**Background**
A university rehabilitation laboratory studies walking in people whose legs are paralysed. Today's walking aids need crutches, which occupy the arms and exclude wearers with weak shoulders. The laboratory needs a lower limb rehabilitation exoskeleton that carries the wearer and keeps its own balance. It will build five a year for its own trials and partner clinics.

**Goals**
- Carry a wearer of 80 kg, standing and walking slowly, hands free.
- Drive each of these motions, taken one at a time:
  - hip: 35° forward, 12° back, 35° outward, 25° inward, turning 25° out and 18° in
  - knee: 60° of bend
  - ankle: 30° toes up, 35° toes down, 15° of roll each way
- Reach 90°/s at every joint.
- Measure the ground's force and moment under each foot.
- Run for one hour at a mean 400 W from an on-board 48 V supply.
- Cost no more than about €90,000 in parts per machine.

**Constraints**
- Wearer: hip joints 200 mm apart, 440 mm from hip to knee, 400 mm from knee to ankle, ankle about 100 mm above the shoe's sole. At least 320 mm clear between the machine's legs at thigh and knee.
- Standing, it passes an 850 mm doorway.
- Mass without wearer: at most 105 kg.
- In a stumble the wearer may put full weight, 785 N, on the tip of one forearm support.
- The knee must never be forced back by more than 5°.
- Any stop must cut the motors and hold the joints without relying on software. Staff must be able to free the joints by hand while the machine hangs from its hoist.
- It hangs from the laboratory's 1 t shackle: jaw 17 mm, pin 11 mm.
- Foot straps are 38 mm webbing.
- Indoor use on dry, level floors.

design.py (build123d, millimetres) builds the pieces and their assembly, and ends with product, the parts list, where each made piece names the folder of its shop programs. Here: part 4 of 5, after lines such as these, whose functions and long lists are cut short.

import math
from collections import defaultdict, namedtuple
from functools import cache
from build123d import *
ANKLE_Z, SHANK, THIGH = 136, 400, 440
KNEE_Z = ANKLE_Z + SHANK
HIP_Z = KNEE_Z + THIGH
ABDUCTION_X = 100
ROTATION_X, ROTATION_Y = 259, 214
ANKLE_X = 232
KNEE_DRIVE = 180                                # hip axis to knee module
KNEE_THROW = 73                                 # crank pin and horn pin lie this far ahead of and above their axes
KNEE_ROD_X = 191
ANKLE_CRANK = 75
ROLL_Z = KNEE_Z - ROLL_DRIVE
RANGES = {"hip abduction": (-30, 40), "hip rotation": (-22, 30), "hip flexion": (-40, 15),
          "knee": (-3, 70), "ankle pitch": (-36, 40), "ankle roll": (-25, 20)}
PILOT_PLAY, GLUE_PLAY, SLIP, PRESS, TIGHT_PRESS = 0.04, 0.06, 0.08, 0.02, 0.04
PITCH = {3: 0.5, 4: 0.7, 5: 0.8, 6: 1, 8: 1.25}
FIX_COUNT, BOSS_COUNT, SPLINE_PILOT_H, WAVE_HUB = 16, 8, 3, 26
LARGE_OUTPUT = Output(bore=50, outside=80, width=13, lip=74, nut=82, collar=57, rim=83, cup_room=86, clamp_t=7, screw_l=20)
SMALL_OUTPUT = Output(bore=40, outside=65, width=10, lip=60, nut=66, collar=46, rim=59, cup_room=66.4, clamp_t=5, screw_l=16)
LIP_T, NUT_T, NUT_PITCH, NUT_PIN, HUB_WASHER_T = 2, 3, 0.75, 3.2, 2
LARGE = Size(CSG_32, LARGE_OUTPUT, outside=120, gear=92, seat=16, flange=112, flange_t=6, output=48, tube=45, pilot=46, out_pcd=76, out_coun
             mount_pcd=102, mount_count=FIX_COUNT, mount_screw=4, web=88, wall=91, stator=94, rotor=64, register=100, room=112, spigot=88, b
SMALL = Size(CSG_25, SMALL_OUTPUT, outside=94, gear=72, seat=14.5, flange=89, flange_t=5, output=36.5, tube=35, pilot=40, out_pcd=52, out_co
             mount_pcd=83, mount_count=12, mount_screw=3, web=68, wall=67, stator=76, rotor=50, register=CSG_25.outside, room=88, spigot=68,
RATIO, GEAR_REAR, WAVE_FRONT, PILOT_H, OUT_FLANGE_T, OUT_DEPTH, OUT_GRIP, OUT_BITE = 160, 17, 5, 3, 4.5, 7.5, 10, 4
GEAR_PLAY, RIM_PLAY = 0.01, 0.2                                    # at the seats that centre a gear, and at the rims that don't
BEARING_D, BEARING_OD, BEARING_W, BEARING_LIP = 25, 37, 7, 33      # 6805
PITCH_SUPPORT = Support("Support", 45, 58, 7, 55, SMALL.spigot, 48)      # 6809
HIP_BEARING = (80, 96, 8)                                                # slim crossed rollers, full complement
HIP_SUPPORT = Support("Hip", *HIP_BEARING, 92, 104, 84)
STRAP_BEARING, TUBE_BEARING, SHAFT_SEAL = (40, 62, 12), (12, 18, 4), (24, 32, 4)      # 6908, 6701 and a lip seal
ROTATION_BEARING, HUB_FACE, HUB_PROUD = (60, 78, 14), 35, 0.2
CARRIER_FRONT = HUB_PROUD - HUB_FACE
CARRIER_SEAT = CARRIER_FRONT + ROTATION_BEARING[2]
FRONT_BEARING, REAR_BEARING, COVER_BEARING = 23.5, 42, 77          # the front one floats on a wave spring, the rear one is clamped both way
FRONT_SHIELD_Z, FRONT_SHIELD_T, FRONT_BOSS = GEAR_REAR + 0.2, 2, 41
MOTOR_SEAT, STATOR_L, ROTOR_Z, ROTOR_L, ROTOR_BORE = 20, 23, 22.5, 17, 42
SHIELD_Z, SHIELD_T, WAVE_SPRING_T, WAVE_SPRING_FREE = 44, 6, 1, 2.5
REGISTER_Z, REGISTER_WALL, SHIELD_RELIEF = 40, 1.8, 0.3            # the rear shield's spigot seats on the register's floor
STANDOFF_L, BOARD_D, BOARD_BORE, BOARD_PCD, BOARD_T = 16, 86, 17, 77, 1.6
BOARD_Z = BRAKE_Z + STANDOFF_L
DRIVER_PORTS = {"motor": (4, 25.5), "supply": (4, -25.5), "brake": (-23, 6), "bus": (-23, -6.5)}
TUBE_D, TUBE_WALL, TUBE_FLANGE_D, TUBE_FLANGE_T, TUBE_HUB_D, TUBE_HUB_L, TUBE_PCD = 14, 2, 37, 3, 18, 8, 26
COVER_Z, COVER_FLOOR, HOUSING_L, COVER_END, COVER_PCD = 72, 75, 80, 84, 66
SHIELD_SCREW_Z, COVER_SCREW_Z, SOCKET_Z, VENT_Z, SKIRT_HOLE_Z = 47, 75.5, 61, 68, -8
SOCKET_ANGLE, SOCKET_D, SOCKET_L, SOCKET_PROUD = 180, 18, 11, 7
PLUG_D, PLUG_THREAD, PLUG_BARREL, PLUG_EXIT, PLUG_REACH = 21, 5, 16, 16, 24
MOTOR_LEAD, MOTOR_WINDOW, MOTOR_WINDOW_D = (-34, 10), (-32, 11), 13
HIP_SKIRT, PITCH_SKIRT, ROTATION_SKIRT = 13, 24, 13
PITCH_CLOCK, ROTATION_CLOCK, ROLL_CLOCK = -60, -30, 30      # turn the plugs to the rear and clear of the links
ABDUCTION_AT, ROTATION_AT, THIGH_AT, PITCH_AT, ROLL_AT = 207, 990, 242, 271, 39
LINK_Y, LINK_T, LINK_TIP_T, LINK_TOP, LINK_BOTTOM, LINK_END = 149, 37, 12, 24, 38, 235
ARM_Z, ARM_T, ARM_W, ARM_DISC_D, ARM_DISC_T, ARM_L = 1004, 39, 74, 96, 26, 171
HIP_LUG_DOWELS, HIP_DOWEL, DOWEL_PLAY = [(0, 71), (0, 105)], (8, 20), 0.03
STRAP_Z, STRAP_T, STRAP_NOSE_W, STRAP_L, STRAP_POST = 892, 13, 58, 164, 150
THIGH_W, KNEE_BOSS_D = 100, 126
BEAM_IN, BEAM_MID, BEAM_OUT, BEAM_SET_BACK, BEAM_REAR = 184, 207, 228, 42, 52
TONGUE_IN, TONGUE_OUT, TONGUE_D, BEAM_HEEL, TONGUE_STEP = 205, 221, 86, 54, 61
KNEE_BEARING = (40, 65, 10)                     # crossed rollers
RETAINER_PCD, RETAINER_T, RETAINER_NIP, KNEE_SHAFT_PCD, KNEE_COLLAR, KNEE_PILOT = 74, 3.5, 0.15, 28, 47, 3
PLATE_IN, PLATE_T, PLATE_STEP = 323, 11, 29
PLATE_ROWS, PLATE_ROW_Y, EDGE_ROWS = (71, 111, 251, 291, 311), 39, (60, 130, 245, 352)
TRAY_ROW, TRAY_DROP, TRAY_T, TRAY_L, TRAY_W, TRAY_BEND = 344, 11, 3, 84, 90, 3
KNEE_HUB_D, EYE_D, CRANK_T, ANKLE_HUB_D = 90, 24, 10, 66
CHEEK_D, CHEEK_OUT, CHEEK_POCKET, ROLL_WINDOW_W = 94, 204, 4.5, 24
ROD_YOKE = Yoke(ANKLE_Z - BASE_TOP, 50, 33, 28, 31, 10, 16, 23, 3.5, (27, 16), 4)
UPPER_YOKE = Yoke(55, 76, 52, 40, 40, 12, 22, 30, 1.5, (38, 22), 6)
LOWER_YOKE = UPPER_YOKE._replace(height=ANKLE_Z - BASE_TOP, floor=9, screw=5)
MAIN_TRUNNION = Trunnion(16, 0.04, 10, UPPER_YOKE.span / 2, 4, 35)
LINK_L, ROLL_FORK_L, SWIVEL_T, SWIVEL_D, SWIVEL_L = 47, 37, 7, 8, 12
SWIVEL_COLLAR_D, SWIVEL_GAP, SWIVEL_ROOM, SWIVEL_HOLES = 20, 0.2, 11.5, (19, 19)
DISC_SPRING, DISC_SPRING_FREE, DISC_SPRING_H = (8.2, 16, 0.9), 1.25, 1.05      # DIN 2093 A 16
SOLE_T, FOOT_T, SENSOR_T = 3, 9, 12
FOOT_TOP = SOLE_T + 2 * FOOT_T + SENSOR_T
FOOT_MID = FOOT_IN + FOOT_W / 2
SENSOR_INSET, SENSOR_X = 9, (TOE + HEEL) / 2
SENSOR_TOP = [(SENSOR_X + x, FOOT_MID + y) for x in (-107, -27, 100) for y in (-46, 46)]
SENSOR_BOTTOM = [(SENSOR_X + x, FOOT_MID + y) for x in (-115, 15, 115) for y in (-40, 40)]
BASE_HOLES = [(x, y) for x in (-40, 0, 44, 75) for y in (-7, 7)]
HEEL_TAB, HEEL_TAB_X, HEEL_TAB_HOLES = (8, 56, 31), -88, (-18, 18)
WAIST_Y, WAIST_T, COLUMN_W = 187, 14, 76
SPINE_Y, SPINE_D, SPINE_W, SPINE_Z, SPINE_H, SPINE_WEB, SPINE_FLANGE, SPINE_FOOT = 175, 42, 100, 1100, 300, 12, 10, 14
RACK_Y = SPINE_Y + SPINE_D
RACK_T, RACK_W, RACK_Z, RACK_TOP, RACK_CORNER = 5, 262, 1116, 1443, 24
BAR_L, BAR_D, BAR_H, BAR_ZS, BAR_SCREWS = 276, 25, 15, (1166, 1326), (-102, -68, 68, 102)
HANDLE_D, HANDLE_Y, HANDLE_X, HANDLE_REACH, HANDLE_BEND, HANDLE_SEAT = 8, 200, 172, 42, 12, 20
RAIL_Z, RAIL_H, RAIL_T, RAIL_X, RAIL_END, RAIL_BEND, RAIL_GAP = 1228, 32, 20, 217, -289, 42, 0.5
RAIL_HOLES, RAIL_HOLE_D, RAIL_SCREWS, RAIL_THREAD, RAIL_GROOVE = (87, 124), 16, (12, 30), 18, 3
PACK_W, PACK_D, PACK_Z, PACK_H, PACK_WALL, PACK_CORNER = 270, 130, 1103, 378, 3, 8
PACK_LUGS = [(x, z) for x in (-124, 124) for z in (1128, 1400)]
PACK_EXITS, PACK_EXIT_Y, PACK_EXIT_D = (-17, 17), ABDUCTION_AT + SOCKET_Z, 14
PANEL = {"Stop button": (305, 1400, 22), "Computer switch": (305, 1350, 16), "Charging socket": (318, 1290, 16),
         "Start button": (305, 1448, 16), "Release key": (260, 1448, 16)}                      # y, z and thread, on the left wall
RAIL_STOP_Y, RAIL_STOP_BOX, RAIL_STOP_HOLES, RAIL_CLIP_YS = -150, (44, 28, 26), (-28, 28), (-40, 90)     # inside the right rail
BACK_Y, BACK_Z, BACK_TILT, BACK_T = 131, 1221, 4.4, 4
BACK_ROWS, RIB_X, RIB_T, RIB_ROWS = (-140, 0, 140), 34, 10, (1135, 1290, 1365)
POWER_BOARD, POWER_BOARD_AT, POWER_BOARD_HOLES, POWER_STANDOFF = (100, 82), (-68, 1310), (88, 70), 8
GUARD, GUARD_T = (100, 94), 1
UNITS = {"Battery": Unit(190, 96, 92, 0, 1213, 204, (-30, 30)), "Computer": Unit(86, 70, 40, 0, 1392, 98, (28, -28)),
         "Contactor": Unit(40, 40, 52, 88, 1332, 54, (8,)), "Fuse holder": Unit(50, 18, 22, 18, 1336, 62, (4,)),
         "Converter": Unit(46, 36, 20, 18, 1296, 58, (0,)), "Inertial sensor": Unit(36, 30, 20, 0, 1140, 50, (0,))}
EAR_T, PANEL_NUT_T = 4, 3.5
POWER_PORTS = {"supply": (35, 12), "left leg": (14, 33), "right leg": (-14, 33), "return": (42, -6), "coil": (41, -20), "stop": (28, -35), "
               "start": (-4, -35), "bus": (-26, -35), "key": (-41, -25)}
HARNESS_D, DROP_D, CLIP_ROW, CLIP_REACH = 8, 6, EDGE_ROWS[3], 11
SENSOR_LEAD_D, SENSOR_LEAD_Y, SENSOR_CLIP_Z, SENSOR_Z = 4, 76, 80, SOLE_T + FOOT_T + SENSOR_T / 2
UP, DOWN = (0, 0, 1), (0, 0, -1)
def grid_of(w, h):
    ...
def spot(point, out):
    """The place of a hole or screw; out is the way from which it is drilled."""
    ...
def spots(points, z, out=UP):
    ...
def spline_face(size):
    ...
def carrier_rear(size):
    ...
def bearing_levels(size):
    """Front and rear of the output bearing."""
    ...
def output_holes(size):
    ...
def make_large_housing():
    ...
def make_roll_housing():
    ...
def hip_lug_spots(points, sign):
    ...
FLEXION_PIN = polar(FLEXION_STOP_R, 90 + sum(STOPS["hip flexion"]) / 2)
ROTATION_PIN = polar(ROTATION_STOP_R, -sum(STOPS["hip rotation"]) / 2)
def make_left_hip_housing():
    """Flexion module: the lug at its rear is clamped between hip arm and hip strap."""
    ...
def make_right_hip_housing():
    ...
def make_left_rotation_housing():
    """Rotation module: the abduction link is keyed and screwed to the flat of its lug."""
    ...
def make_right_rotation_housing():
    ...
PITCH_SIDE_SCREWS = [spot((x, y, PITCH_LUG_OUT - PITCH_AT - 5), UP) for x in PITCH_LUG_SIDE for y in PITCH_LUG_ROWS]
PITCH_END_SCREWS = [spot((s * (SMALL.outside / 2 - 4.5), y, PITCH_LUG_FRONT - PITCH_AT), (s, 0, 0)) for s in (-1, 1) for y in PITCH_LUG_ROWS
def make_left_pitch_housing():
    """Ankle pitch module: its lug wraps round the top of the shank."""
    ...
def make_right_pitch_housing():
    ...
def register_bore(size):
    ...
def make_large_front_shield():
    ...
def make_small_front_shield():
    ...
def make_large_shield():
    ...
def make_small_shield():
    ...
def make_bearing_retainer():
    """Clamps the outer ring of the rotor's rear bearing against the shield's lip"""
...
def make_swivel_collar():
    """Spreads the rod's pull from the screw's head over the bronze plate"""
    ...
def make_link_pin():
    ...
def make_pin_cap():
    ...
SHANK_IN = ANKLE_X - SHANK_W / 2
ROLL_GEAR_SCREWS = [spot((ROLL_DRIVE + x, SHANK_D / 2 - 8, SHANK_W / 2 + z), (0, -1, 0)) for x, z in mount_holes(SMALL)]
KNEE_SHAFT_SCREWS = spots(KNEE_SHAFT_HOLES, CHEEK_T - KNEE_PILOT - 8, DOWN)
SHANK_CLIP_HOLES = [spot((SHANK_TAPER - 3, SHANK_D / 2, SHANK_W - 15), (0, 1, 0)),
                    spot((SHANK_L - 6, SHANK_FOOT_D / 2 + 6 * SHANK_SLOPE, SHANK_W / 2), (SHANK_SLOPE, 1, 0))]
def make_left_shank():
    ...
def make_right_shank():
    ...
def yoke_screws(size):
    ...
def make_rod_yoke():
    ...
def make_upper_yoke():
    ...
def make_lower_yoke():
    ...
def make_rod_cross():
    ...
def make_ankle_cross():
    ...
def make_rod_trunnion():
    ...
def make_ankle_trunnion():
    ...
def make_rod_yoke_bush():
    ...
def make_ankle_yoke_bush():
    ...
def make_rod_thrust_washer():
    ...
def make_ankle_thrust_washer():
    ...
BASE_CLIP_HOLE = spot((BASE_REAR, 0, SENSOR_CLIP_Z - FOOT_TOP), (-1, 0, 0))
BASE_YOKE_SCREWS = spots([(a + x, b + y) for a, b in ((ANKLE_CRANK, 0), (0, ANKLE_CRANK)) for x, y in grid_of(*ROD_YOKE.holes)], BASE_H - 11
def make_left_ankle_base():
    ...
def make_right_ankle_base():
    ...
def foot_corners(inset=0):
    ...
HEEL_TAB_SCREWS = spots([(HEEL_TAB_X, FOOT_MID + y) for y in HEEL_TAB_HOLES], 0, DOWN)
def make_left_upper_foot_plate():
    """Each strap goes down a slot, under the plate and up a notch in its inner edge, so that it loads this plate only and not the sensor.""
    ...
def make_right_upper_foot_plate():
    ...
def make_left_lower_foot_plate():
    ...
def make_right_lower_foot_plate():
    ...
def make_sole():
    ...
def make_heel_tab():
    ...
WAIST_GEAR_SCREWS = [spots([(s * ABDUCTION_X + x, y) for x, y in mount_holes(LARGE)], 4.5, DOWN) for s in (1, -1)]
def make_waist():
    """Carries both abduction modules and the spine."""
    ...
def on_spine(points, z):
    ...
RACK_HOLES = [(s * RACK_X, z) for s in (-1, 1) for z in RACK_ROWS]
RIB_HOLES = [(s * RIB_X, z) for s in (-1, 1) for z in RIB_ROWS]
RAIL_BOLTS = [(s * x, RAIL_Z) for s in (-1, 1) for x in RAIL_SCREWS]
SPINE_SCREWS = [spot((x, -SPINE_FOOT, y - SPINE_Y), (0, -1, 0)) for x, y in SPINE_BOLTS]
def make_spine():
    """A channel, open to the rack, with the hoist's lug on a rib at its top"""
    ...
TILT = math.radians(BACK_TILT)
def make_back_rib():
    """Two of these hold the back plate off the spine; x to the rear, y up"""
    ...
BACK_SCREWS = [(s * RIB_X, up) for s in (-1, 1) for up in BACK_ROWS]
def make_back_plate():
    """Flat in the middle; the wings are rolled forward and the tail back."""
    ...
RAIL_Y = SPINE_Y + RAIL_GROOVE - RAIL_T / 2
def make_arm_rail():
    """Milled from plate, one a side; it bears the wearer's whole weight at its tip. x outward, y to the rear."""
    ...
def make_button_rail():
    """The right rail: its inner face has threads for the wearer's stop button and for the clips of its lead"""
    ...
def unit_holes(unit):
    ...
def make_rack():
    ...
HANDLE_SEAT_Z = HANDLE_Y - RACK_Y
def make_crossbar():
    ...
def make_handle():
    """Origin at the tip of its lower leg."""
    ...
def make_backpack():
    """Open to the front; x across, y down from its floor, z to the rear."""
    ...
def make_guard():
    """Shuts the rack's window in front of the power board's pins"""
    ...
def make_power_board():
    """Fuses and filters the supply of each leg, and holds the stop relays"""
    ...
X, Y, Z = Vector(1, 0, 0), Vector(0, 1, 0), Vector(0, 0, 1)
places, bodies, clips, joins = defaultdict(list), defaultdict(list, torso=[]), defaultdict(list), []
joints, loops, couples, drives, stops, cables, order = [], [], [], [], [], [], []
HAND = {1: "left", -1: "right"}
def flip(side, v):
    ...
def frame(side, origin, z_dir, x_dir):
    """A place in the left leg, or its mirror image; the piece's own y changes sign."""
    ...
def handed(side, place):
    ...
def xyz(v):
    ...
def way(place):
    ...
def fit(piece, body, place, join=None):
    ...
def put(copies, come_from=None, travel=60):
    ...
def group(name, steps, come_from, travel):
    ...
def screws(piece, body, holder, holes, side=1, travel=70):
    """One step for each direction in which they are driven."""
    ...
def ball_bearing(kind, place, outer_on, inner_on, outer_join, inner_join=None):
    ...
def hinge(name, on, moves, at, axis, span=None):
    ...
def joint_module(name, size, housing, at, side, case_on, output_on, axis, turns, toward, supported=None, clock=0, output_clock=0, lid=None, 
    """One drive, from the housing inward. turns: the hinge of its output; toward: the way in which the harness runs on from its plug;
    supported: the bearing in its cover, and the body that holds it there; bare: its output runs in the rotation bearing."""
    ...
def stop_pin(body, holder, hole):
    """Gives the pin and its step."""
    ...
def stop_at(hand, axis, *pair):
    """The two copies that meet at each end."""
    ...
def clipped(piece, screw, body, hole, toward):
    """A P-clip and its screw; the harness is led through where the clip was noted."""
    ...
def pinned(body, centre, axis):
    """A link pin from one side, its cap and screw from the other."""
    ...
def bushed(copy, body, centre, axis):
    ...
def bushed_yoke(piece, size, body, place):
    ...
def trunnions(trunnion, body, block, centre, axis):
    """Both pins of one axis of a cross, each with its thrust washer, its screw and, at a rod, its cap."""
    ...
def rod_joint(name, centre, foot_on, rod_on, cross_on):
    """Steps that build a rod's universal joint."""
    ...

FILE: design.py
def leg(side):
    """Lays out one leg from the waist down, and gives its modules."""
    hand, Hand, out = HAND[side], HAND[side].capitalize(), X * side
    at = lambda origin, z_dir, x_dir: frame(side, origin, z_dir, x_dir)
    point = lambda *p: flip(side, p)
    n = lambda word: f"{hand} {word}"
    link_on, hip_on, thigh_on, shank_on, foot_on = n("abduction link"), n("hip bracket"), n("thigh"), n("shank"), n("foot")
    hip, knee, ankle = point(THIGH_AT, 0, HIP_Z), point(ANKLE_X, 0, KNEE_Z), point(ANKLE_X, 0, ANKLE_Z)
    knee_drive, roll_drive = point(KNEE_ROD_X, 0, HIP_Z - KNEE_DRIVE), point(ANKLE_X, 0, ROLL_Z)
    crank_pin, horn_pin = (point(KNEE_ROD_X, -KNEE_THROW, z + KNEE_THROW) for z in (HIP_Z - KNEE_DRIVE, KNEE_Z))
    pitch_pin, pitch_foot = knee - Y * ANKLE_CRANK, ankle - Y * ANKLE_CRANK
    roll_pin, roll_foot = roll_drive + out * ANKLE_CRANK, ankle + out * ANKLE_CRANK
    link_pin = roll_pin - Z * LINK_L

    for name, on, moves, centre, axis in (
            ("hip abduction", None, link_on, point(ABDUCTION_X, ABDUCTION_AT, HIP_Z), -Y * side),
            ("hip rotation", link_on, hip_on, point(ROTATION_X, ROTATION_Y, ROTATION_AT), Z * side),
            ("hip flexion", hip_on, thigh_on, hip, X), ("knee", thigh_on, shank_on, knee, X),
            ("ankle pitch", shank_on, n("ankle cross"), ankle, X), ("ankle roll", n("ankle cross"), foot_on, ankle, -Y * side),
            ("knee crank", thigh_on, n("knee crank"), knee_drive, X), ("knee rod", n("knee crank"), n("knee rod"), crank_pin, X),
            ("pitch crank", shank_on, n("pitch crank"), knee, X), ("pitch rod", n("pitch crank"), n("pitch rod"), pitch_pin, X),
            ("pitch cross", n("pitch rod"), n("pitch cross"), pitch_foot, X),
            ("roll crank", shank_on, n("roll crank"), roll_drive, -Y * side), ("roll link", n("roll crank"), n("roll link"), roll_pin, Y),
            ("roll fork", n("roll link"), n("roll fork"), link_pin, X), ("roll swivel", n("roll fork"), n("roll rod"), link_pin, Z),
            ("roll cross", n("roll rod"), n("roll cross"), roll_foot, X)):
        hinge(n(name), on or "torso", moves, centre, axis, RANGES.get(name))
    loops.append({"between": [n("knee rod"), shank_on], "at": xyz(horn_pin), "axis": xyz(X)})
    for block, centre in ((n("pitch cross"), pitch_foot), (n("roll cross"), roll_foot)):
        loops.extend({"between": [block, foot_on], "at": xyz(centre + Y * s * (ROD_YOKE.span + ROD_YOKE.gap) / 4), "axis": xyz(Y)} for s in (-1, 1))

    # hip
    abduction_at = at((ABDUCTION_X, ABDUCTION_AT, HIP_Z), Y, X)
    abduction = joint_module(n("hip abduction"), LARGE, "Large housing", abduction_at, side, "torso", link_on, -Y * side, n("hip abduction"), -Z)
    steps = group(n("abduction module"), abduction.steps, Y, 80) + screws("Cap screw M4x16", "torso", WAIST_PLACE, WAIST_GEAR_SCREWS[side < 0])
    steps += clipped("Cable clip M4", "Cap screw M4x8", "torso", spot(point(ABDUCTION_X, ABDUCTION_AT + COVER_END, HIP_Z - COVER_PCD / 2), Y), -Z)
    link_at = at((ABDUCTION_X, LINK_Y, HIP_Z), Y, X)
    link = fit(f"{Hand} abduction link", link_on, link_at)
    pin, pressed = stop_pin(link_on, link, link_at * ABDUCTION_PIN)
    stop_at(hand, "hip abduction", pin, "Waist-1")
    steps += group(n("abduction link"), [put(link), pressed], -Y, 50)
    steps += screws("Cap screw M4x10", link_on, link_at, spots(output_holes(LARGE), LINK_OUTPUT - LINK_OUTPUT_GRIP, DOWN), travel=30)
    rotation_at = at((ROTATION_X, ROTATION_Y, ROTATION_AT), -Z, -Y)
    rotation = joint_module(n("hip rotation"), SMALL, f"{Hand} rotation housing", rotation_at, side, link_on, hip_on, Z * side, n("hip rotation"), Z,
                            clock=ROTATION_CLOCK, lid="Rotation cover", bare=True)
    pin, pressed = stop_pin(link_on, rotation.housing, rotation_at * handed(side, spot((*ROTATION_PIN, -ROTATION_SKIRT), DOWN)))
    steps += group(n("rotation module"), [*rotation.steps, pressed], Y, 150)
    steps += screws("Cap screw M6x16", link_on, link_at, LINK_SCREWS, side, 30) + screws("Cap screw M6x20", link_on, link_at, KEY_SCREWS, side, 30)
    flexion_at, arm_at, strap_at = at((THIGH_AT, 0, HIP_Z), X, -Y), at((ROTATION_X, ROTATION_Y, ARM_Z), Z, -Y), at((ROTATION_X, ROTATION_Y, STRAP_Z), Z, -Y)
    flexion = joint_module(n("hip flexion"), LARGE, f"{Hand} hip housing", flexion_at, side, hip_on, thigh_on, X, n("hip flexion"), -Z,
                           supported=(HIP_SUPPORT, thigh_on), lid="Hip cover")
    arm, strap = fit("Hip arm", hip_on, arm_at), fit("Hip strap", hip_on, strap_at)
    stop_at(hand, "hip rotation", pin, arm)
    flexion_pin, pressed = stop_pin(hip_on, flexion.housing, flexion_at * handed(side, spot((*FLEXION_PIN, -HIP_SKIRT), DOWN)))
    bracket = [*flexion.steps, pressed]
    for sign in (-1, 1):
        pins = [flexion_at * hole * Pos(0, 0, -HIP_DOWEL[1] / 2) for hole in hip_lug_spots(HIP_LUG_DOWELS, sign)]
        bracket += [put([fit("Hip dowel", hip_on, pin, (flexion.housing, "press")) for pin in pins], way(pins[0]), 20)]
    bracket += [put(arm, Z, 50), *screws("Cap screw M8x45", hip_on, arm_at, ARM_SCREWS)]
    bracket += clipped("Cable clip", "Cap screw M3x5", hip_on, arm_at * on_both_sides(*ARM_CLIP_AT)[side > 0], Vector(0, -1, -2))
    steps += group(n("hip bracket"), bracket, Z, 140) + screws("Cap screw M4x16", hip_on, arm_at, spots(output_holes(SMALL), ARM_OUTPUT + OUT_GRIP), travel=35)
    support = ball_bearing("Strap", strap_at * Pos(0, 0, STRAP_T - STRAP_BEARING[2]), hip_on, link_on, (strap, "press"))
    steps += group(n("hip strap"), [put(strap), put(support, Z, 20)], -Z, 70) + screws("Cap screw M8x45", hip_on, strap_at, STRAP_SCREWS, travel=80)

    # thigh
    beam_at = at((BEAM_IN, 0, HIP_Z), X, -Z)
    beam, tongue = fit(f"{Hand} thigh beam", thigh_on, beam_at), at((TONGUE_OUT, 0, KNEE_Z), X, -Z)
    thigh = [put(beam), put(ball_bearing("Knee", tongue * Pos(0, 0, -KNEE_BEARING[2]), thigh_on, shank_on, None), out, 30),
             put(fit("Knee retainer", thigh_on, tongue), out, 20), *screws("Countersunk screw M3x10", thigh_on, tongue, spots(RETAINER_HOLES, RETAINER_T), travel=20)]
    knee_module = joint_module(n("knee"), LARGE, "Large housing", at((THIGH_AT, 0, HIP_Z - KNEE_DRIVE), X, -Y), side,
                               thigh_on, n("knee crank"), X, n("knee crank"), -Z)
    thigh += group(n("knee module"), knee_module.steps, out, 70) + screws("Cap screw M4x16", thigh_on, beam_at, KNEE_GEAR_SCREWS)
    crank_at = at((KNEE_ROD_X - CRANK_T / 2, 0, HIP_Z - KNEE_DRIVE), X, Z - Y)
    knee_crank = fit("Knee crank", n("knee crank"), crank_at)
    thigh += group(n("knee crank"), [put(knee_crank), bushed(knee_crank, n("knee crank"), crank_pin, out)], -out, 30)
    thigh += screws("Cap screw M4x8", n("knee crank"), crank_at, spots(output_holes(LARGE), KNEE_CRANK_L - CRANK_GRIP, DOWN), travel=30)
    stop_at(hand, "hip flexion", flexion_pin, beam)
    stop_at(hand, "knee", knee_crank, beam)
    steps += group(n("thigh"), thigh, -out, 150)
    steps += screws("Cap screw M4x10", thigh_on, beam_at, spots(output_holes(LARGE), THIGH_AT - LARGE.output - BEAM_IN - LINK_OUTPUT_GRIP, DOWN), travel=30)

    # shank
    shank_at, roll_at = at((SHANK_IN, 0, KNEE_Z), X, -Z), at((ANKLE_X, -CRANK_T / 2, ROLL_Z), Y, X)
    shank, roll_crank = fit(f"{Hand} shank", shank_on, shank_at), fit("Ankle crank", n("roll crank"), roll_at)
    ankle_screws = spots(output_holes(SMALL), ANKLE_CRANK_L - CRANK_GRIP, DOWN)
    lower = [put(shank), bushed(shank, shank_on, horn_pin, -out)]
    for hole in SHANK_CLIP_HOLES:
        lower += clipped("Sensor lead clip", "Cap screw M3x5", shank_on, shank_at * handed(side, hole), out)
    roll = joint_module(n("ankle roll"), SMALL, "Roll housing", at((ANKLE_X, ROLL_AT, ROLL_Z), Y, (-Z).rotate(Axis.Y, ROLL_CLOCK)), side,
                        shank_on, n("roll crank"), -Y * side, n("roll crank"), -Y, output_clock=-90 - ROLL_CLOCK)
    lower += group(n("roll module"), roll.steps, Y, 70) + screws("Cap screw M3x14", shank_on, shank_at, ROLL_GEAR_SCREWS, side, 90)
    lower += [{"group": n("roll crank"), "steps": [put(roll_crank), bushed(roll_crank, n("roll crank"), roll_pin, Y)]},
              put("@" + n("roll crank")) | {"path": [[0, -PILOT_H - TUBE_FLANGE_T - 0.5, 0], xyz(out * 100)]}]
    lower += screws("Cap screw M4x8", n("roll crank"), roll_at, ankle_screws)
    stop_at(hand, "ankle roll", roll_crank, shank)
    upper_yoke = Plane(ankle, Y, Z).location
    lower += group(n("upper yoke"), bushed_yoke("Upper yoke", UPPER_YOKE, shank_on, upper_yoke), -Z, 20)
    lower += screws("Cap screw M6x16", shank_on, upper_yoke, yoke_screws(UPPER_YOKE), travel=90)
    steps += [put(fit("Knee shaft", shank_on, tongue), out, 40), put(fit("Knee spacer", shank_on, at((CHEEK_OUT, 0, KNEE_Z), X, -Z)), -out, 30)]
    steps += group(n("shank"), lower, -out, 150) + screws("Cap screw M4x16", shank_on, shank_at, KNEE_SHAFT_SCREWS, travel=35)

    # ankle pitch drive with its rod
    pitch_at, crank_at = at((PITCH_AT, 0, KNEE_Z), X, -Y), at((ANKLE_X - CRANK_T / 2, 0, KNEE_Z), X, -Y)
    pitch = joint_module(n("ankle pitch"), SMALL, f"{Hand} pitch housing", pitch_at, side, shank_on, n("pitch crank"), X, n("pitch crank"), (-1, 0.9, 0),
                         supported=(PITCH_SUPPORT, thigh_on), clock=PITCH_CLOCK, plug="Harness plug")
    pitch_crank, rod_at = fit("Pitch crank", n("pitch crank"), crank_at), Plane(pitch_pin, -Z, Y).location
    stop_at(hand, "ankle pitch", pitch_crank, shank)
    drive = pitch.steps + group(n("pitch crank"), [put(pitch_crank), bushed(pitch_crank, n("pitch crank"), pitch_pin, out)], -out, 20)
    drive += screws("Cap screw M4x8", n("pitch crank"), crank_at, ankle_screws, travel=25)
    rod = rod_joint(n("pitch rod"), pitch_foot, foot_on, n("pitch rod"), n("pitch cross")) + [put(fit("Pitch rod", n("pitch rod"), rod_at), Z, 10)]
    drive += group(n("pitch rod"), rod + screws("Cap screw M4x20", n("pitch rod"), rod_at, rod_screws(PITCH_ROD_L), travel=25), -Y, 60)
    steps += group(n("pitch drive"), drive + pinned(n("pitch rod"), pitch_pin, out), out, 150)
    steps += screws("Cap screw M5x16", shank_on, pitch_at, PITCH_SIDE_SCREWS, side, 90) + screws("Cap screw M4x16", shank_on, pitch_at, PITCH_END_SCREWS, side, 25)

    # outer plate and knee rod
    plate_at = at((PLATE_IN, 0, HIP_Z), X, -Z)
    plate = [put(fit("Outer plate", thigh_on, plate_at))]
    plate += [put([fit(axle, thigh_on, plate_at * Pos(x, 0, z + stub_seat(support)) * Rot(180, 0, 0)) for axle, (x, z, support) in STUBS.items()], -out, 45)]
    plate += screws("Countersunk screw M3x12", thigh_on, plate_at, sum(PLATE_STUB_SCREWS, []), travel=50)
    if side < 0:
        tray = plate_at * Pos(TRAY_ROW, 0, 0)
        plate += [put(fit("Cross plate", thigh_on, tray), -out, 20), *screws("Cap screw M4x12", thigh_on, tray, spots([(0, -PLATE_ROW_Y), (0, PLATE_ROW_Y)], -TRAY_T, DOWN), travel=100)]
    plate += clipped("Cable clip", "Cap screw M3x5", thigh_on, plate_at * spot((CLIP_ROW, side * THIGH_W / 2, PLATE_T / 2), (0, side, 0)), -out)
    steps += group(n("outer plate"), plate, out, 130) + screws("Countersunk screw M4x16", thigh_on, plate_at, PLATE_COVER_SCREWS, travel=50)
    steps += [put(fit("Knee rod", n("knee rod"), Plane(crank_pin, -Z, Y).location), -Y, 70)]
    steps += pinned(n("knee rod"), crank_pin, out) + pinned(n("knee rod"), horn_pin, out)

    # ankle
    base_at, lower_yoke = at((ANKLE_X, 0, FOOT_TOP), Z, -Y), Plane(ankle, X, -Z).location
    block = fit("Ankle cross", n("ankle cross"), Pos(ankle))
    base = [put(fit(f"{Hand} ankle base", foot_on, base_at)), *group(n("lower yoke"), bushed_yoke("Lower yoke", LOWER_YOKE, foot_on, lower_yoke), Z, 10)]
    base += screws("Cap screw M5x16", foot_on, lower_yoke, yoke_screws(LOWER_YOKE), travel=80)
    base += clipped("Sensor lead clip", "Cap screw M3x5", foot_on, base_at * BASE_CLIP_HOLE, out)
    base += [put(block, Z, 40), *trunnions(MAIN_TRUNNION, n("ankle cross"), block, ankle, Y)]
    steps += group(n("ankle base"), base, -Z, 70) + trunnions(MAIN_TRUNNION, n("ankle cross"), block, ankle, X)
    rod_at = Plane(point(ANKLE_X + ANKLE_CRANK, 0, ROLL_ROD_TOP), -Z, Y).location
    roll_rod, roll_fork = fit("Roll rod", n("roll rod"), rod_at), fit("Roll fork", n("roll fork"), Plane(link_pin, -Z, Y).location)
    roll_link, swivel = fit("Roll link", n("roll link"), Plane(roll_pin, -Z, Y).location), Pos(rod_at.position)
    rod = rod_joint(n("roll rod"), roll_foot, foot_on, n("roll rod"), n("roll cross")) + [put(roll_rod, Z, 10)]
    rod += screws("Cap screw M4x20", n("roll rod"), rod_at, rod_screws(ROLL_ROD_L), travel=25)
    rod += [put(fit("Disc spring", n("roll rod"), swivel * place), Z, 10) for place in (Pos(), spot((0, 0, 2 * DISC_SPRING_H), DOWN))]
    thrust_at = swivel * Pos(0, 0, SWIVEL_GAP)
    rod += group(n("roll fork"), [put(roll_fork), put(fit("Swivel collar", n("roll rod"), thrust_at * Pos(0, 0, SWIVEL_T)), -Z, 15),
                                  put(fit("Swivel plate", n("roll fork"), thrust_at), -Z, 10),
                                  *screws("Countersunk screw M3x12", n("roll fork"), thrust_at, SWIVEL_SCREWS, travel=20)], Z, 10)
    rod += [put(fit("Swivel screw", n("roll rod"), swivel * Pos(0, 0, SWIVEL_L)), Z, 80)]
    rod += group(n("roll link"), [put(roll_link), bushed(roll_link, n("roll link"), link_pin, X)], Z, 35) + pinned(n("roll fork"), link_pin, out)
    steps += group(n("roll rod"), rod, out, 80) + pinned(n("roll link"), roll_pin, Y) + screws("Cap screw M4x20", foot_on, base_at, BASE_YOKE_SCREWS, side, 80)

    # foot
    upper, sole = base_at * Pos(0, 0, -FOOT_T), base_at * Pos(0, 0, SOLE_T - FOOT_TOP)
    deck = [put(fit(f"{Hand} upper foot plate", foot_on, upper)), put(fit("Heel tab", foot_on, base_at * Pos(HEEL_TAB_X, side * FOOT_MID, 0)), Z, 10)]
    steps += group(n("foot deck"), deck + screws("Countersunk screw M4x16", foot_on, upper, HEEL_TAB_SCREWS, side, 20), -Z, 40)
    steps += screws("Countersunk screw M6x20", foot_on, upper, spots(BASE_HOLES, 0, DOWN), side, 25)
    steps += [put(fit("Force sensor", foot_on, at((ANKLE_X, 0, SENSOR_Z), Z * side, -Y)), -Z, 20)]
    steps += screws("Countersunk screw M5x16", foot_on, upper, spots(SENSOR_TOP, FOOT_T), side, 25)
    lower_plate = fit(f"{Hand} lower foot plate", foot_on, sole)
    steps += [put(lower_plate, -Z, 20), *screws("Countersunk screw M5x16", foot_on, sole, spots(SENSOR_BOTTOM, 0, DOWN), side, 25)]
    steps += [put(fit("Sole", foot_on, at((ANKLE_X, 0, SOLE_T / 2), Z * side, -Y), (lower_plate, "glue")), -Z, 10)]
    order.extend(steps)
    return abduction, rotation, flexion, knee_module, pitch, roll


def facing_rear(x, y, z):
    return Plane((x, y, z), X, Y).location


WAIST_PLACE = facing_rear(0, WAIST_Y, HIP_Z)
BACK_PLACE = Plane((0, BACK_Y, BACK_Z), X, (0, -math.cos(TILT), math.sin(TILT))).location
UNIT_Y = RACK_Y + RACK_T
RAIL_STOP_PLACE = Plane((RAIL_T / 2 - RAIL_X, RAIL_STOP_Y, RAIL_Z), Y, X).location


def torso():
    """Spine, rails, back plate and backpack, on the waist."""
    spine, rack, pack = facing_rear(0, SPINE_Y, SPINE_Z), facing_rear(0, RACK_Y, RACK_Z), facing_rear(0, RACK_Y, PACK_Z)
    add_on = lambda piece, place, join=None: fit(piece, "torso", place, join)
    steps = [put(add_on("Spine", spine), Z, 20), *screws("Cap screw M6x25", "torso", spine, SPINE_SCREWS, travel=330)]
    steps += [put([add_on(rail, frame(s, (0, RAIL_Y, RAIL_Z), Z * s, X)) for rail, s in (("Arm rail", 1), ("Button rail", -1))], -Y, 30)]
    steps += screws("Cap screw M8x25", "torso", spine, on_spine(RAIL_BOLTS, SPINE_WEB))
    steps += [put(add_on("Rail stop button", RAIL_STOP_PLACE), X, 20)]
    steps += screws("Cap screw M4x12", "torso", RAIL_STOP_PLACE, spots([(x, 0) for x in RAIL_STOP_HOLES], EAR_T), travel=50)
    for y in RAIL_CLIP_YS:
        steps += clipped("Sensor lead clip", "Cap screw M3x5", "torso", spot((RAIL_T / 2 - RAIL_X, y, RAIL_Z), X), -Z)
    steps += [put([add_on("Back rib", Plane((s * RIB_X, SPINE_Y, BACK_Z), Y, X).location) for s in (1, -1)], -Y, 40)]
    steps += screws("Cap screw M5x20", "torso", spine, on_spine(RIB_HOLES, SPINE_WEB))

    bars = [facing_rear(0, RACK_Y, z) for z in BAR_ZS]
    shelf = [put([add_on("Crossbar", bar) for bar in bars]), put(add_on("Handle", Pos(HANDLE_SEAT - BAR_L / 2, HANDLE_Y, BAR_ZS[0])), -X, 30)]
    shelf += [put([add_on("Set screw M4x12", bar * Pos(HANDLE_SEAT / 2 - BAR_L / 2, 0, HANDLE_SEAT_Z + HANDLE_D / 2 + 12)) for bar in bars], Y, 20)]
    shelf += [put(add_on("Rack", rack), Y, 20), *screws("Countersunk screw M5x16", "torso", rack, spots([(x, RACK_Z - z) for x in BAR_SCREWS for z in BAR_ZS], RACK_T), travel=25)]
    steps += group("rack", shelf, Y, 50) + screws("Countersunk screw M5x16", "torso", rack, spots([(x, RACK_Z - z) for x, z in RACK_HOLES], RACK_T), travel=25)
    for name, unit in UNITS.items():
        place = facing_rear(unit.x, UNIT_Y, unit.z)
        steps += [put(add_on(name, place), Y, 90), *screws("Cap screw M4x8", "torso", place, spots(unit_holes(unit), EAR_T), travel=90)]
    board = facing_rear(POWER_BOARD_AT[0], UNIT_Y + GUARD_T, POWER_BOARD_AT[1])
    steps += [put(add_on("Guard", board * Pos(0, 0, -GUARD_T)), Y, 100)]
    steps += screws("Power standoff", "torso", board, spots(grid_of(*POWER_BOARD_HOLES), 0), travel=90)
    steps += [put(add_on("Power board", board * Pos(0, 0, POWER_STANDOFF)), Y, 90)]
    steps += screws("Cap screw M3x6", "torso", board, spots(grid_of(*POWER_BOARD_HOLES), POWER_STANDOFF + BOARD_T), travel=90)

    shell = add_on("Backpack", pack)
    cover = [put(shell), put([add_on("Insert M4", spot((x, UNIT_Y, z), -Y), (shell, "press")) for x, z in PACK_LUGS], -Y, 20)]
    for name, (y, z, d) in PANEL.items():
        cover += [put(add_on(name, spot((PACK_W / 2, y, z), X)), X, 50), put(add_on(f"Panel nut M{d}", spot((PACK_W / 2 - PACK_WALL, y, z), -X)), -X, 50)]
    steps += group("backpack", cover, Y, 140) + screws("Cap screw M4x12", "torso", Pos(), [spot((x, RACK_Y, z), -Y) for x, z in PACK_LUGS], travel=100)
    steps += [put([add_on("Grommet", spot((x, PACK_EXIT_Y, PACK_Z), -Z), (shell, "snap")) for x in PACK_EXITS], -Z, 12)]
    steps += [put(add_on("Back plate", BACK_PLACE), -Y, 40), *screws("Countersunk screw M4x12", "torso", BACK_PLACE, spots(BACK_SCREWS, BACK_T), travel=20)]
    order.extend(steps)


def lay_out():
    order.append(put(fit("Waist", "torso", WAIST_PLACE)))
    modules = {side: leg(side) for side in (1, -1)}
    torso()
    for chain in modules.values():
        order.extend(put(plug, plane.z_dir, 10) for plug, _, plane in (module.plug for module in chain))
    wire_up(modules)


# ================================================================ cables
# 48 V rail: battery (50 A) - fuse 50 A - contactor - power board, in 6 mm2; then a fuse of 30 A for each leg - harness, with two cores of 2.5 mm2, a CAN
#   pair and the cores STOP, ENABLE and RELEASE. At each module a moulded tee and a socket (35 A) with two leads of 2.5 mm2 feed the driver, which has a fuse
#   of 20 A: a large drive takes 17 A at its rated point, and 27 A for seconds at its peak. The computer shares out the current: 30 A a leg and 50 A in all,
#   against about 8 A in walking. The last tee feeds the ankle pitch module and, through a fused outlet, the sole's sensor, which terminates the bus as the
#   power board does at the other end.
# Each driver (15 A lasting, 30 A peak in the phases) feeds its own motor and its brake (48 V to lift it, then 24 V by pulses, 0.25 A), and reads both
#   encoder rings with 5 V chips on the board. It limits the winding's heat by current and time. Its four plugs lie on top, under the cover.
# Switched rail: fuse 3 A - computer switch - converter (12 V, 5 A) - computer; the stop loop branches off at the converter's input, behind a fuse of 1 A.
#   The computer has one CAN port a leg, through the power board, and the inertial sensor on USB. The battery is charged in place, through its own fuse.
# Stop loop: each of two channels runs through the backpack's and the rail's button to a self-holding, force-guided relay; the computer's watchdog contact
#   is in both coils' return. Contactor coil, STOP and ENABLE each run through both relays, and diodes part the harness from the coil. A driver has its gate
#   supply, and can lift its brake, only with STOP and ENABLE both live. So either relay, or either core, cuts the motors and shuts the brakes without any
#   processor. The computer stays on; only a fresh push of the start button brings the relays back, and only if both of them and the contactor have dropped.
# Release key: with the machine on its hoist, it takes ENABLE away and feeds RELEASE for as long as the start button is held. That lifts the brakes with the
#   motors dead, behind both stop buttons and the watchdog; with a flat battery, from the charger. When RELEASE ends, the computer drops the relays.
def cable(d, finish, *stations):
    cables.append({"d": d, "finish": f"{finish} rubber", "through": [[body, xyz(at), xyz(Vector(along).normalized())] for body, at, along in stations]})


def module_leads(size, body, place):
    """Motor, supply, brake and bus leads, up through the driver's notch to its plugs."""
    local = lambda at, along: (body, (place * Pos(at)).position, (place * Pos(along)).position - place.position)
    top = BOARD_Z + BOARD_T
    socket = lambda y, z: local((SOCKET_L - SOCKET_PROUD - size.outside / 2, y, SOCKET_Z + z), X)
    plug = lambda port, reach, height, aside=0: local((DRIVER_PORTS[port][0] - reach, DRIVER_PORTS[port][1] + aside, top + height), X)
    cable(3.6, "black", local((*MOTOR_LEAD, MOTOR_SEAT + STATOR_L), Z), local((-36.6, 8, top - 6), (0.1, 0, 1)), local((-27, 15.5, top + 5), (1, 0.9, 0)), plug("motor", 7, 2.2))
    cable(2.7, "black", socket(-2, 4.5), local((-33, -8, top + 0.5), (1, -1, 0.4)), local((-22, -17.5, top + 2.5), (1, -0.6, 0)), plug("supply", 7, 2.2, 2.5))
    cable(2.7, "red", socket(-5, 2), local((-33.5, -11.5, top - 0.5), (1, -1.2, 0.7)), local((-23, -20.5, top + 2.5), (1, -0.6, 0)), plug("supply", 7, 2.2, -2.5))
    brake_y = DRIVER_PORTS["brake"][1]
    side_of_brake = -math.sqrt(size.brake ** 2 / 4 - brake_y ** 2)
    cable(1.6, "black", local((side_of_brake, brake_y, top - 12), -X), local((side_of_brake - 6.5, brake_y, top - 5.5), Z), plug("brake", 3, 1.3))
    cable(1.6, "grey", socket(2, 3), plug("bus", 3, 1.3))


def through_clip(body, k, d, along):
    """Both ends of a clip's loop."""
    plane = clips[body][k]
    middle, run = plane.from_local_coords((CLIP_REACH, 0, d / 2 + 1)), plane.y_dir * math.copysign(1, plane.y_dir.dot(along))
    return [(body, middle + run * reach, run) for reach in (-5, 5)]

def leg_harness(side, modules):
    hand = HAND[side]
    on = lambda body: body if body == "torso" else f"{hand} {body}"
    via = lambda body, at, along: (on(body), flip(side, at), flip(side, along))
    clip = lambda body, along, k=0, d=HARNESS_D: through_clip(on(body), k, d, flip(side, along))

    def end(module, reach, sign=1):
        _, body, plane = module.plug
        return body, plane.from_local_coords((reach, 0, PLUG_EXIT)), plane.x_dir * sign

    def run(start, goal, *stations):
        cable(HARNESS_D, "black", end(start, PLUG_REACH), *stations, end(goal, -PLUG_REACH))

    abduction, rotation, flexion, knee, pitch, roll = modules
    exit_x, port = PACK_EXITS[1], on_power_board(f"{hand} leg")
    cable(HARNESS_D, "black", ("torso", port, Y), ("torso", port + Y * 64, Y), ("torso", (port.X + 12, 330, port.Z - 32), (0.5, 0, -1)), via("torso", (exit_x, 330, 1176), -Z),
          via("torso", (exit_x, 300, 1144), (0, -1, -0.1)), via("torso", (exit_x, PACK_EXIT_Y, PACK_Z + 7), -Z), end(abduction, -PLUG_REACH))
    run(abduction, rotation, via("torso", (47, 286, 920), (1, 0.5, 0)), *clip("torso", X, side < 0), via("torso", (136, 312, 924), (0.9, 0.9, -1)),
        via("abduction link", (186, 283, 855), (1, -0.5, -0.1)))
    run(rotation, flexion, via("abduction link", (254, 285, 987), (1, 0, 0.3)), via("hip bracket", (319, 205, 1003), (0, -1, 0.1)), *clip("hip bracket", -Y))
    run(flexion, knee, via("hip bracket", (308, 124, 917), Y), via("thigh", (310, 174, 886), -Z), via("thigh", (306, 124, 855), -Y))
    run(knee, roll, *clip("thigh", -Z), via("thigh", (318, 97, 575), (0.1, 1, 0)), via("shank", (286, 166, 502), (-0.9, -0.1, -0.6)))
    cable(DROP_D, "black", end(roll, PLUG_REACH), via("shank", (288, 54, 484), (1, -0.2, 0.2)), end(pitch, PLUG_REACH, -1))
    _, _, tee = roll.plug
    outlet = tee.y_dir * math.copysign(1, -tee.y_dir.Z)
    (x0, y0, _), (x1, y1, _) = foot_corners(SENSOR_INSET)[3:5]
    sensor_edge = ANKLE_X + y0 + (y1 - y0) * (-SENSOR_LEAD_Y - x0) / (x1 - x0)
    cable(SENSOR_LEAD_D, "black", (on("shank"), tee.from_local_coords((0, 0, PLUG_EXIT)) + outlet * PLUG_BARREL / 2, outlet), via("shank", (290, 84, 425), (0, -0.6, -1)),
          *clip("shank", -Z, 0, SENSOR_LEAD_D), *clip("shank", -Z, 1, SENSOR_LEAD_D), via("shank", (ANKLE_X + 28, 44, 156), (-0.2, 1, -0.5)),
          via("foot", (ANKLE_X + 4, 108, 138), (0, 0.2, -1)), *clip("foot", -Z, 0, SENSOR_LEAD_D), via("foot", (ANKLE_X + CLIP_REACH, SENSOR_LEAD_Y, FOOT_TOP + 5), -Z),
          via("foot", (ANKLE_X - 10, SENSOR_LEAD_Y, SENSOR_Z), -X), via("foot", (sensor_edge, SENSOR_LEAD_Y, SENSOR_Z), -X))


def on_power_board(port, dx=0):
    x, y = POWER_PORTS[port]
    return Vector(POWER_BOARD_AT[0] + x + dx, UNIT_Y + GUARD_T + POWER_STANDOFF + BOARD_T, POWER_BOARD_AT[1] - y)


def on_unit(name, x, z):
    unit = UNITS[name]
    return Vector(unit.x + x, UNIT_Y + unit.d, unit.z + z)


def arch(d, finish, start, goal, rise=0):
    """A wire between two terminals that face the rear."""
    top = (start + goal) / 2
    top.Y = max(start.Y, goal.Y) + max(rise, 5 * d)
    cable(d, finish, ("torso", start, Y), ("torso", top, (goal.X - start.X, 0, goal.Z - start.Z)), ("torso", goal, -Y))


def wire_up(modules):
    for side, chain in modules.items():
        leg_harness(side, chain)
    arch(5, "red", on_unit("Battery", 30, 26), on_unit("Fuse holder", -16, 0))
    arch(5, "red", on_unit("Fuse holder", 16, 0), on_unit("Contactor", 8, 10))
    arch(5, "red", on_unit("Contactor", 8, -10), on_power_board("supply", 3.6), 48)
    arch(5, "black", on_unit("Battery", -70, 26), on_power_board("supply", -3.6))
    arch(3, "blue", on_unit("Contactor", -12, 12), on_power_board("coil"), 30)
    arch(2, "black", on_unit("Converter", -14, -10), on_power_board("return"))
    arch(3, "red", on_unit("Converter", 0, 10), on_unit("Computer", 0, -24))
    arch(4, "grey", on_unit("Computer", -30, -10), on_power_board("bus"), 30)
    wire = lambda d, finish, *stations: cable(d, finish, *[("torso", at, along) for at, along in stations])
    behind = lambda name, length: Vector(PACK_W / 2 - length, *PANEL[name][:2])
    wire(3, "grey", (on_unit("Computer", 30, -24), Y), ((55, 334, 1290), -Z), ((45, 334, 1175), -Z), (on_unit("Inertial sensor", 0, 0), -Y))
    wire(4, "yellow", (behind("Stop button", 34), -X), ((0, 300, 1375), (-1, -0.2, -0.4)), (on_power_board("stop"), -Y))
    wire(3, "green", (behind("Start button", 26), -X), ((-30, 310, 1400), (-1, 0, -0.6)), (on_power_board("start"), -Y))
    wire(3, "blue", (behind("Release key", 26), -X), ((-50, 300, 1410), (-1, 0, -0.6)), (on_power_board("key"), -Y))
    wire(2, "red", (behind("Computer switch", 26) + Z * 3, -X), (on_unit("Fuse holder", 8, 4), -Y))
    wire(2, "red", (behind("Computer switch", 26) - Z * 3, -X), (on_unit("Converter", 14, -10), -Y))
    wire(4, "black", (behind("Charging socket", 14), -X), ((85, 334, 1268), (-0.5, 0, -1)), (on_unit("Battery", 70, 26), -Y))
    # from the rail's button along the rail, through a hole in it and the rack's upper window
    hole = -RAIL_HOLES[1]
    cable(SENSOR_LEAD_D, "yellow", ("torso", (RAIL_STOP_PLACE * Pos(RAIL_STOP_BOX[0] / 2, 0, RAIL_STOP_BOX[2] / 2)).position, Y),
          *through_clip("torso", 2, SENSOR_LEAD_D, Y), *through_clip("torso", 3, SENSOR_LEAD_D, Y),
          *[("torso", at, along) for at, along in (((-160, 128, RAIL_Z), X), ((hole, RAIL_Y, RAIL_Z), Y), ((hole + 6, 194, 1256), (0.2, 0, 1)), ((-105, 185, 1330), Z),
                                                   ((-95, RACK_Y, 1374), Y), ((-75, 275, 1360), (1, 0, -0.7)), (on_power_board("rail stop"), -Y))])


# ================================================================ product
AL7075, AL6061, AL5052, STEEL = "aluminium 7075-T6", "aluminium 6061-T6", "aluminium 5052-H32", "alloy steel 42CrMo4"
# The sole sensors are built to order
LARGE_GEAR = "high-torque strain wave reducer size 32, ratio 160, component set CSG-32-160-2A, rigid wave generator"
SMALL_GEAR = "high-torque strain wave reducer size 25, ratio 160, component set CSG-25-160-2A, rigid wave generator"
LARGE_ROLLERS = "crossed roller bearing CRBH 5013 A UU, 50 x 80 x 13, sealed"
SMALL_ROLLERS = "crossed roller bearing CRBH 4010 A UU, 40 x 65 x 10, sealed"
LARGE_MOTOR = "frameless brushless motor 94 x 23, 48 V, 2.4 N m, 2900 rpm"
SMALL_MOTOR = "frameless brushless motor 76 x 23, 48 V, 1.3 N m, 2900 rpm"
# Each brake holds more than its joint's rated torque and less than its gear's repeated peak: 400 and 192 N m.
LARGE_BRAKE = "spring-applied holding brake 2.5 N m, 24 V 6 W, lifted at 48 V"
SMALL_BRAKE = "spring-applied holding brake 1.2 N m, 24 V 5 W, lifted at 48 V"
SCREW_KINDS = {"Cap": "ISO4762", "Countersunk": "ISO10642"}


def copies(piece, shape):
    return [shape.moved(place) for place in places[piece]]


def made(folder, material, finish, **more):
    return {"folder": folder, "material": material, "finish": finish, **more}


def bought(what, finish, grams, **more):
    return {"bought": what, "finish": finish, "grams": grams, **more}


def thread(d, start, length, male=False, pitch=None):
    return {"male": male, "d": d, "pitch": pitch or PITCH[d], "from": xyz(start), "to": xyz(Vector(start) + Z * length)}


def carrier_threads(size):
    start, end = nut_thread(size)
    return [thread(size.bearing.nut, (0, 0, start), end - start, pitch=NUT_PITCH)]


def nut_threads(size):
    return [thread(size.bearing.nut, (0, 0, 0), NUT_T, True, NUT_PITCH)]


def standoff(length, stud):
    return bought(f"hexagon standoff M3 x {length}, male and female", "brass", length / 8, threads=[thread(3, (0, 0, 0), -stud, True), thread(3, (0, 0, length), -6)])


def centring(size):
    """Tolerances of the seats that keep wave generator and cup on the spline's axis, for housings, carriers and both shields."""
    skin = lambda d, z: [d / 2, 0, z]
    face, front, rear = spline_face(size), FRONT_SHIELD_Z + FRONT_SHIELD_T / 2, (REGISTER_Z + SHIELD_Z) / 2
    spline, rollers = skin(size.set.outside, (face + size.seat) / 2), skin(size.bearing.outside, sum(bearing_levels(size)) / 2)
    front_bearing, rear_bearing = (skin(BEARING_OD, z + BEARING_W / 2) for z in (FRONT_BEARING, REAR_BEARING))

    def in_line(face, first, band, *others, bores="H6", within=0.02):
        return {"general": "ISO 2768-mK", "datums": [face, first], "features": [{"at": first, "size": band}, *[{"at": at, "size": bores, "position": within} for at in others]]}

    carrier_face, spigot_face = skin(size.web + 4, carrier_rear(size)), skin(size.register - 2, REGISTER_Z)
    if size is LARGE:
        housing = in_line(skin(size.web + 4, size.seat), spline, "H7", skin(size.wall, front), skin(size.register, rear))
        return {f"{name} housing": housing for name in ("Large", "Left hip", "Right hip")} | {
            "Large carrier": in_line(carrier_face, skin(size.set.pilot, face - SPLINE_PILOT_H / 2), "H7", rollers, bores="H7", within=0.025),
            "Large front shield": in_line(skin(size.wall - 2, FRONT_SHIELD_Z), skin(size.wall + TIGHT_PRESS, front), "js6", front_bearing),
            "Large shield": in_line(spigot_face, skin(size.register + TIGHT_PRESS, rear), "js6", rear_bearing)}
    rim = carrier_rear(size) - 1
    housing = in_line(skin(size.web + 4, face), spline, "H6", skin(size.flange, rim))
    return {f"{name} housing": housing for name in ("Roll", "Left rotation", "Right rotation", "Left pitch", "Right pitch")} | {
        "Small carrier": in_line(carrier_face, skin(size.flange - GEAR_PLAY, rim), "h6", rollers),
        "Bearing carrier": in_line(carrier_face, skin(size.flange - GEAR_PLAY, rim), "h6", skin(ROTATION_BEARING[1], (CARRIER_FRONT + CARRIER_SEAT) / 2)),
        "Small front shield": in_line(spigot_face, skin(size.register - GEAR_PLAY, MOTOR_SEAT + STATOR_L / 2), "h6", front_bearing),
        "Small shield": in_line(spigot_face, skin(register_bore(size), rear), "H6", rear_bearing)}


def stance(swing, lean, **angles):
    """A pose of the gait: the swinging leg's angles, with the body leaning over the other foot."""
    pose = {f"{hand} {axis}": 0 for hand in HAND.values() for axis in RANGES}
    for side, hand in HAND.items():
        pose |= {f"{hand} hip abduction": lean * side, f"{hand} ankle roll": -lean * side}
    for hand, (rotation, flexion, knee, pitch) in ((HAND[swing], angles["swinging"]), (HAND[-swing], angles["standing"])):
        pose |= {f"{hand} hip rotation": rotation, f"{hand} hip flexion": flexion, f"{hand} knee": knee, f"{hand} ankle pitch": pitch}
    return pose


# On one foot the body leans by 14 to that side and 6 forward: the weight of 1.7 kN then stands within 70 of both ankle axes.
# Empty, it is parked on both feet with the same forward lean, which brings its weight over the ankles; it hangs on a hoist while the wearer gets in.
LEAN, UPRIGHT, PARKED = 14, (0, 0, 0, 0), (0, 1, 10, -11)


def step_with(side):
    return [{"move": stance(side, LEAN * side, swinging=(12, -32, 62, -30), standing=PARKED), "seconds": 1.4},
            {"move": stance(side, 0, swinging=(0, -10, 22, -12), standing=(0, 11, 0, -11)), "seconds": 1.2}]


if __name__ == "__main__":
    lay_out()
    assembly = Compound(children=[
        *copies("Waist", make_waist()),  # Waist
        *copies("Spine", make_spine()),  # Spine
        *copies("Back rib", make_back_rib()),  # Back rib
        *copies("Back plate", make_back_plate()),  # Back plate
        *copies("Arm rail", make_arm_rail()),  # Arm rail
        *copies("Button rail", make_button_rail()),  # Button rail
        *copies("Rack", make_rack()),  # Rack
        *copies("Crossbar", make_crossbar()),  # Crossbar
        *copies("Handle", make_handle()),  # Handle
        *copies("Backpack", make_backpack()),  # Backpack
        *copies("Power board", make_power_board()),  # Power board
        *copies("Guard", make_guard()),  # Guard
        *copies("Large housing", make_large_housing()),  # Large housing
        *copies("Left hip housing", make_left_hip_housing()),  # Left hip housing
        *copies("Right hip housing", make_right_hip_housing()),  # Right hip housing
        *copies("Roll housing", make_roll_housing()),  # Roll housing
        *copies("Left rotation housing", make_left_rotation_housing()),  # Left rotation housing
        *copies("Right rotation housing", make_right_rotation_housing()),  # Right rotation housing
        *copies("Left pitch housing", make_left_pitch_housing()),  # Left pitch housing
        *copies("Right pitch housing", make_right_pitch_housing()),  # Right pitch housing
        *copies("Large front shield", make_large_front_shield()),  # Large front shield
        *copies("Small front shield", make_small_front_shield()),  # Small front shield
        *copies("Large shield", make_large_shield()),  # Large shield
        *copies("Small shield", make_small_shield()),  # Small shield
        *copies("Bearing retainer", make_bearing_retainer()),  # Bearing retainer
        *copies("Bearing spacer", make_bearing_spacer()),  # Bearing spacer
        *copies("Large cover", make_large_cover()),  # Large cover
        *copies("Small cover", make_small_cover()),  # Small cover
        *copies("Hip cover", make_hip_cover()),  # Hip cover
        *copies("Rotation cover", make_rotation_cover()),  # Rotation cover
        *copies("Rotor shaft", make_rotor_shaft()),  # Rotor shaft
        *copies("Tube flange", make_tube_flange()),  # Tube flange
        *copies("Large encoder tube", make_large_encoder_tube()),  # Large encoder tube
        *copies("Small encoder tube", make_small_encoder_tube()),  # Small encoder tube
        *copies("Stub axle", make_stub_axle()),  # Stub axle
        *copies("Hip axle", make_hip_axle()),  # Hip axle
        *copies("Large carrier", make_large_carrier()),  # Large carrier
        *copies("Small carrier", make_small_carrier()),  # Small carrier
        *copies("Large ring nut", make_large_ring_nut()),  # Large ring nut
        *copies("Small ring nut", make_small_ring_nut()),  # Small ring nut
        *copies("Large hub", make_large_hub()),  # Large hub
        *copies("Small hub", make_small_hub()),  # Small hub
        *copies("Rotation hub", make_rotation_hub()),  # Rotation hub
        *copies("Large hub washer", make_large_hub_washer()),  # Large hub washer
        *copies("Small hub washer", make_small_hub_washer()),  # Small hub washer
        *copies("Large cup clamp", make_large_cup_clamp()),  # Large cup clamp
        *copies("Small cup clamp", make_small_cup_clamp()),  # Small cup clamp
        *copies("Bearing carrier", make_bearing_carrier()),  # Bearing carrier
        *copies("Carrier ring", make_carrier_ring()),  # Carrier ring
        *copies("Driver board", make_driver_board()),  # Driver board
        *copies("Left abduction link", make_left_abduction_link()),  # Left abduction link
        *copies("Right abduction link", make_right_abduction_link()),  # Right abduction link
        *copies("Hip arm", make_hip_arm()),  # Hip arm
        *copies("Hip strap", make_hip_strap()),  # Hip strap
        *copies("Left thigh beam", make_left_thigh_beam()),  # Left thigh beam
        *copies("Right thigh beam", make_right_thigh_beam()),  # Right thigh beam
        *copies("Outer plate", make_outer_plate()),  # Outer plate
        *copies("Cross plate", make_cross_plate()),  # Cross plate
        *copies("Knee crank", make_knee_crank()),  # Knee crank
        *copies("Knee rod", make_knee_rod()),  # Knee rod
        *copies("Knee shaft", make_knee_shaft()),  # Knee shaft
        *copies("Knee spacer", make_knee_spacer()),  # Knee spacer
        *copies("Knee retainer", make_knee_retainer()),  # Knee retainer
        *copies("Link pin", make_link_pin()),  # Link pin
        *copies("Pin cap", make_pin_cap()),  # Pin cap
        *copies("Left shank", make_left_shank()),  # Left shank
        *copies("Right shank", make_right_shank()),  # Right shank
        *copies("Ankle crank", make_ankle_crank()),  # Ankle crank
        *copies("Pitch crank", make_pitch_crank()),  # Pitch crank
        *copies("Pitch rod", make_pitch_rod()),  # Pitch rod
        *copies("Roll link", make_roll_link()),  # Roll link
        *copies("Roll fork", make_roll_fork()),  # Roll fork
        *copies("Swivel plate", make_swivel_plate()),  # Swivel plate
        *copies("Swivel collar", make_swivel_collar()),  # Swivel collar
        *copies("Roll rod", make_roll_rod()),  # Roll rod
        *copies("Rod yoke", make_rod_yoke()),  # Rod yoke
        *copies("Upper yoke", make_upper_yoke()),  # Upper yoke
        *copies("Lower yoke", make_lower_yoke()),  # Lower yoke
        *copies("Rod yoke bush", make_rod_yoke_bush()),  # Rod yoke bush
        *copies("Ankle yoke bush", make_ankle_yoke_bush()),  # Ankle yoke bush
        *copies("Rod thrust washer", make_rod_thrust_washer()),  # Rod thrust washer
        *copies("Ankle thrust washer", make_ankle_thrust_washer()),  # Ankle thrust washer
        *copies("Rod cross", make_rod_cross()),  # Rod cross
        *copies("Ankle cross", make_ankle_cross()),  # Ankle cross
        *copies("Rod trunnion", make_rod_trunnion()),  # Rod trunnion
        *copies("Ankle trunnion", make_ankle_trunnion()),  # Ankle trunnion
        *copies("Left ankle base", make_left_ankle_base()),  # Left ankle base
        *copies("Right ankle base", make_right_ankle_base()),  # Right ankle base
        *copies("Left upper foot plate", make_left_upper_foot_plate()),  # Left upper foot plate
        *copies("Right upper foot plate", make_right_upper_foot_plate()),  # Right upper foot plate
        *copies("Left lower foot plate", make_left_lower_foot_plate()),  # Left lower foot plate
        *copies("Right lower foot plate", make_right_lower_foot_plate()),  # Right lower foot plate
        *copies("Sole", make_sole()),  # Sole
        *copies("Heel tab", make_heel_tab()),  # Heel tab
        *copies("Large circular spline", make_circular_spline(LARGE)),  # Large circular spline
        *copies("Large flexspline", make_flexspline(LARGE)),  # Large flexspline
        *copies("Large wave generator", make_wave_generator(LARGE)),  # Large wave generator
        *copies("Large output bearing outer ring", make_roller_ring(LARGE_OUTPUT[:3], True)),  # Large output bearing outer ring
        *copies("Large output bearing inner ring", make_roller_ring(LARGE_OUTPUT[:3], False)),  # Large output bearing inner ring
        *copies("Large stator", make_stator(LARGE)),  # Large stator
        *copies("Large rotor", make_rotor(LARGE)),  # Large rotor
        *copies("Small circular spline", make_circular_spline(SMALL)),  # Small circular spline
        *copies("Small flexspline", make_flexspline(SMALL)),  # Small flexspline
        *copies("Small wave generator", make_wave_generator(SMALL)),  # Small wave generator
        *copies("Small output bearing outer ring", make_roller_ring(SMALL_OUTPUT[:3], True)),  # Small output bearing outer ring
        *copies("Small output bearing inner ring", make_roller_ring(SMALL_OUTPUT[:3], False)),  # Small output bearing inner ring
        *copies("Bare circular spline", make_circular_spline(SMALL)),  # Bare circular spline
        *copies("Bare flexspline", make_flexspline(SMALL)),  # Bare flexspline
        *copies("Bare wave generator", make_wave_generator(SMALL)),  # Bare wave generator
        *copies("Small stator", make_stator(SMALL)),  # Small stator
        *copies("Small rotor", make_rotor(SMALL)),  # Small rotor
        *copies("Rotor bearing outer ring", make_bearing_ring((BEARING_D, BEARING_OD, BEARING_W), True)),  # Rotor bearing outer ring
        *copies("Rotor bearing inner ring", make_bearing_ring((BEARING_D, BEARING_OD, BEARING_W), False)),  # Rotor bearing inner ring
        *copies("Support bearing outer ring", ring(49.2, PITCH_SUPPORT.outside, 0, PITCH_SUPPORT.width)),  # Support bearing outer ring
        *copies("Support bearing inner ring", ring(PITCH_SUPPORT.bore, 49, 0, PITCH_SUPPORT.width)),  # Support bearing inner ring
        *copies("Hip bearing outer ring", make_roller_ring(HIP_BEARING, True)),  # Hip bearing outer ring
        *copies("Hip bearing inner ring", make_roller_ring(HIP_BEARING, False)),  # Hip bearing inner ring
        *copies("Rotation bearing outer ring", make_bearing_ring(ROTATION_BEARING, True)),  # Rotation bearing outer ring
        *copies("Rotation bearing inner ring", make_bearing_ring(ROTATION_BEARING, False)),  # Rotation bearing inner ring
        *copies("Knee bearing outer ring", make_roller_ring(KNEE_BEARING, True)),  # Knee bearing outer ring
        *copies("Knee bearing inner ring", make_roller_ring(KNEE_BEARING, False)),  # Knee bearing inner ring
        *copies("Strap bearing outer ring", make_bearing_ring(STRAP_BEARING, True)),  # Strap bearing outer ring
        *copies("Strap bearing inner ring", make_bearing_ring(STRAP_BEARING, False)),  # Strap bearing inner ring
        *copies("Tube bearing outer ring", make_bearing_ring(TUBE_BEARING, True)),  # Tube bearing outer ring
        *copies("Tube bearing inner ring", make_bearing_ring(TUBE_BEARING, False)),  # Tube bearing inner ring
        *copies("Shaft seal", ring(*SHAFT_SEAL[:2], 0, SHAFT_SEAL[2])),  # Shaft seal
        *copies("Wave spring", ring(BEARING_LIP, BEARING_OD - 0.3, 0, WAVE_SPRING_T)),  # Wave spring
        *copies("Large brake", make_brake(LARGE)),  # Large brake
        *copies("Large brake disc", make_brake_disc(LARGE)),  # Large brake disc
        *copies("Small brake", make_brake(SMALL)),  # Small brake
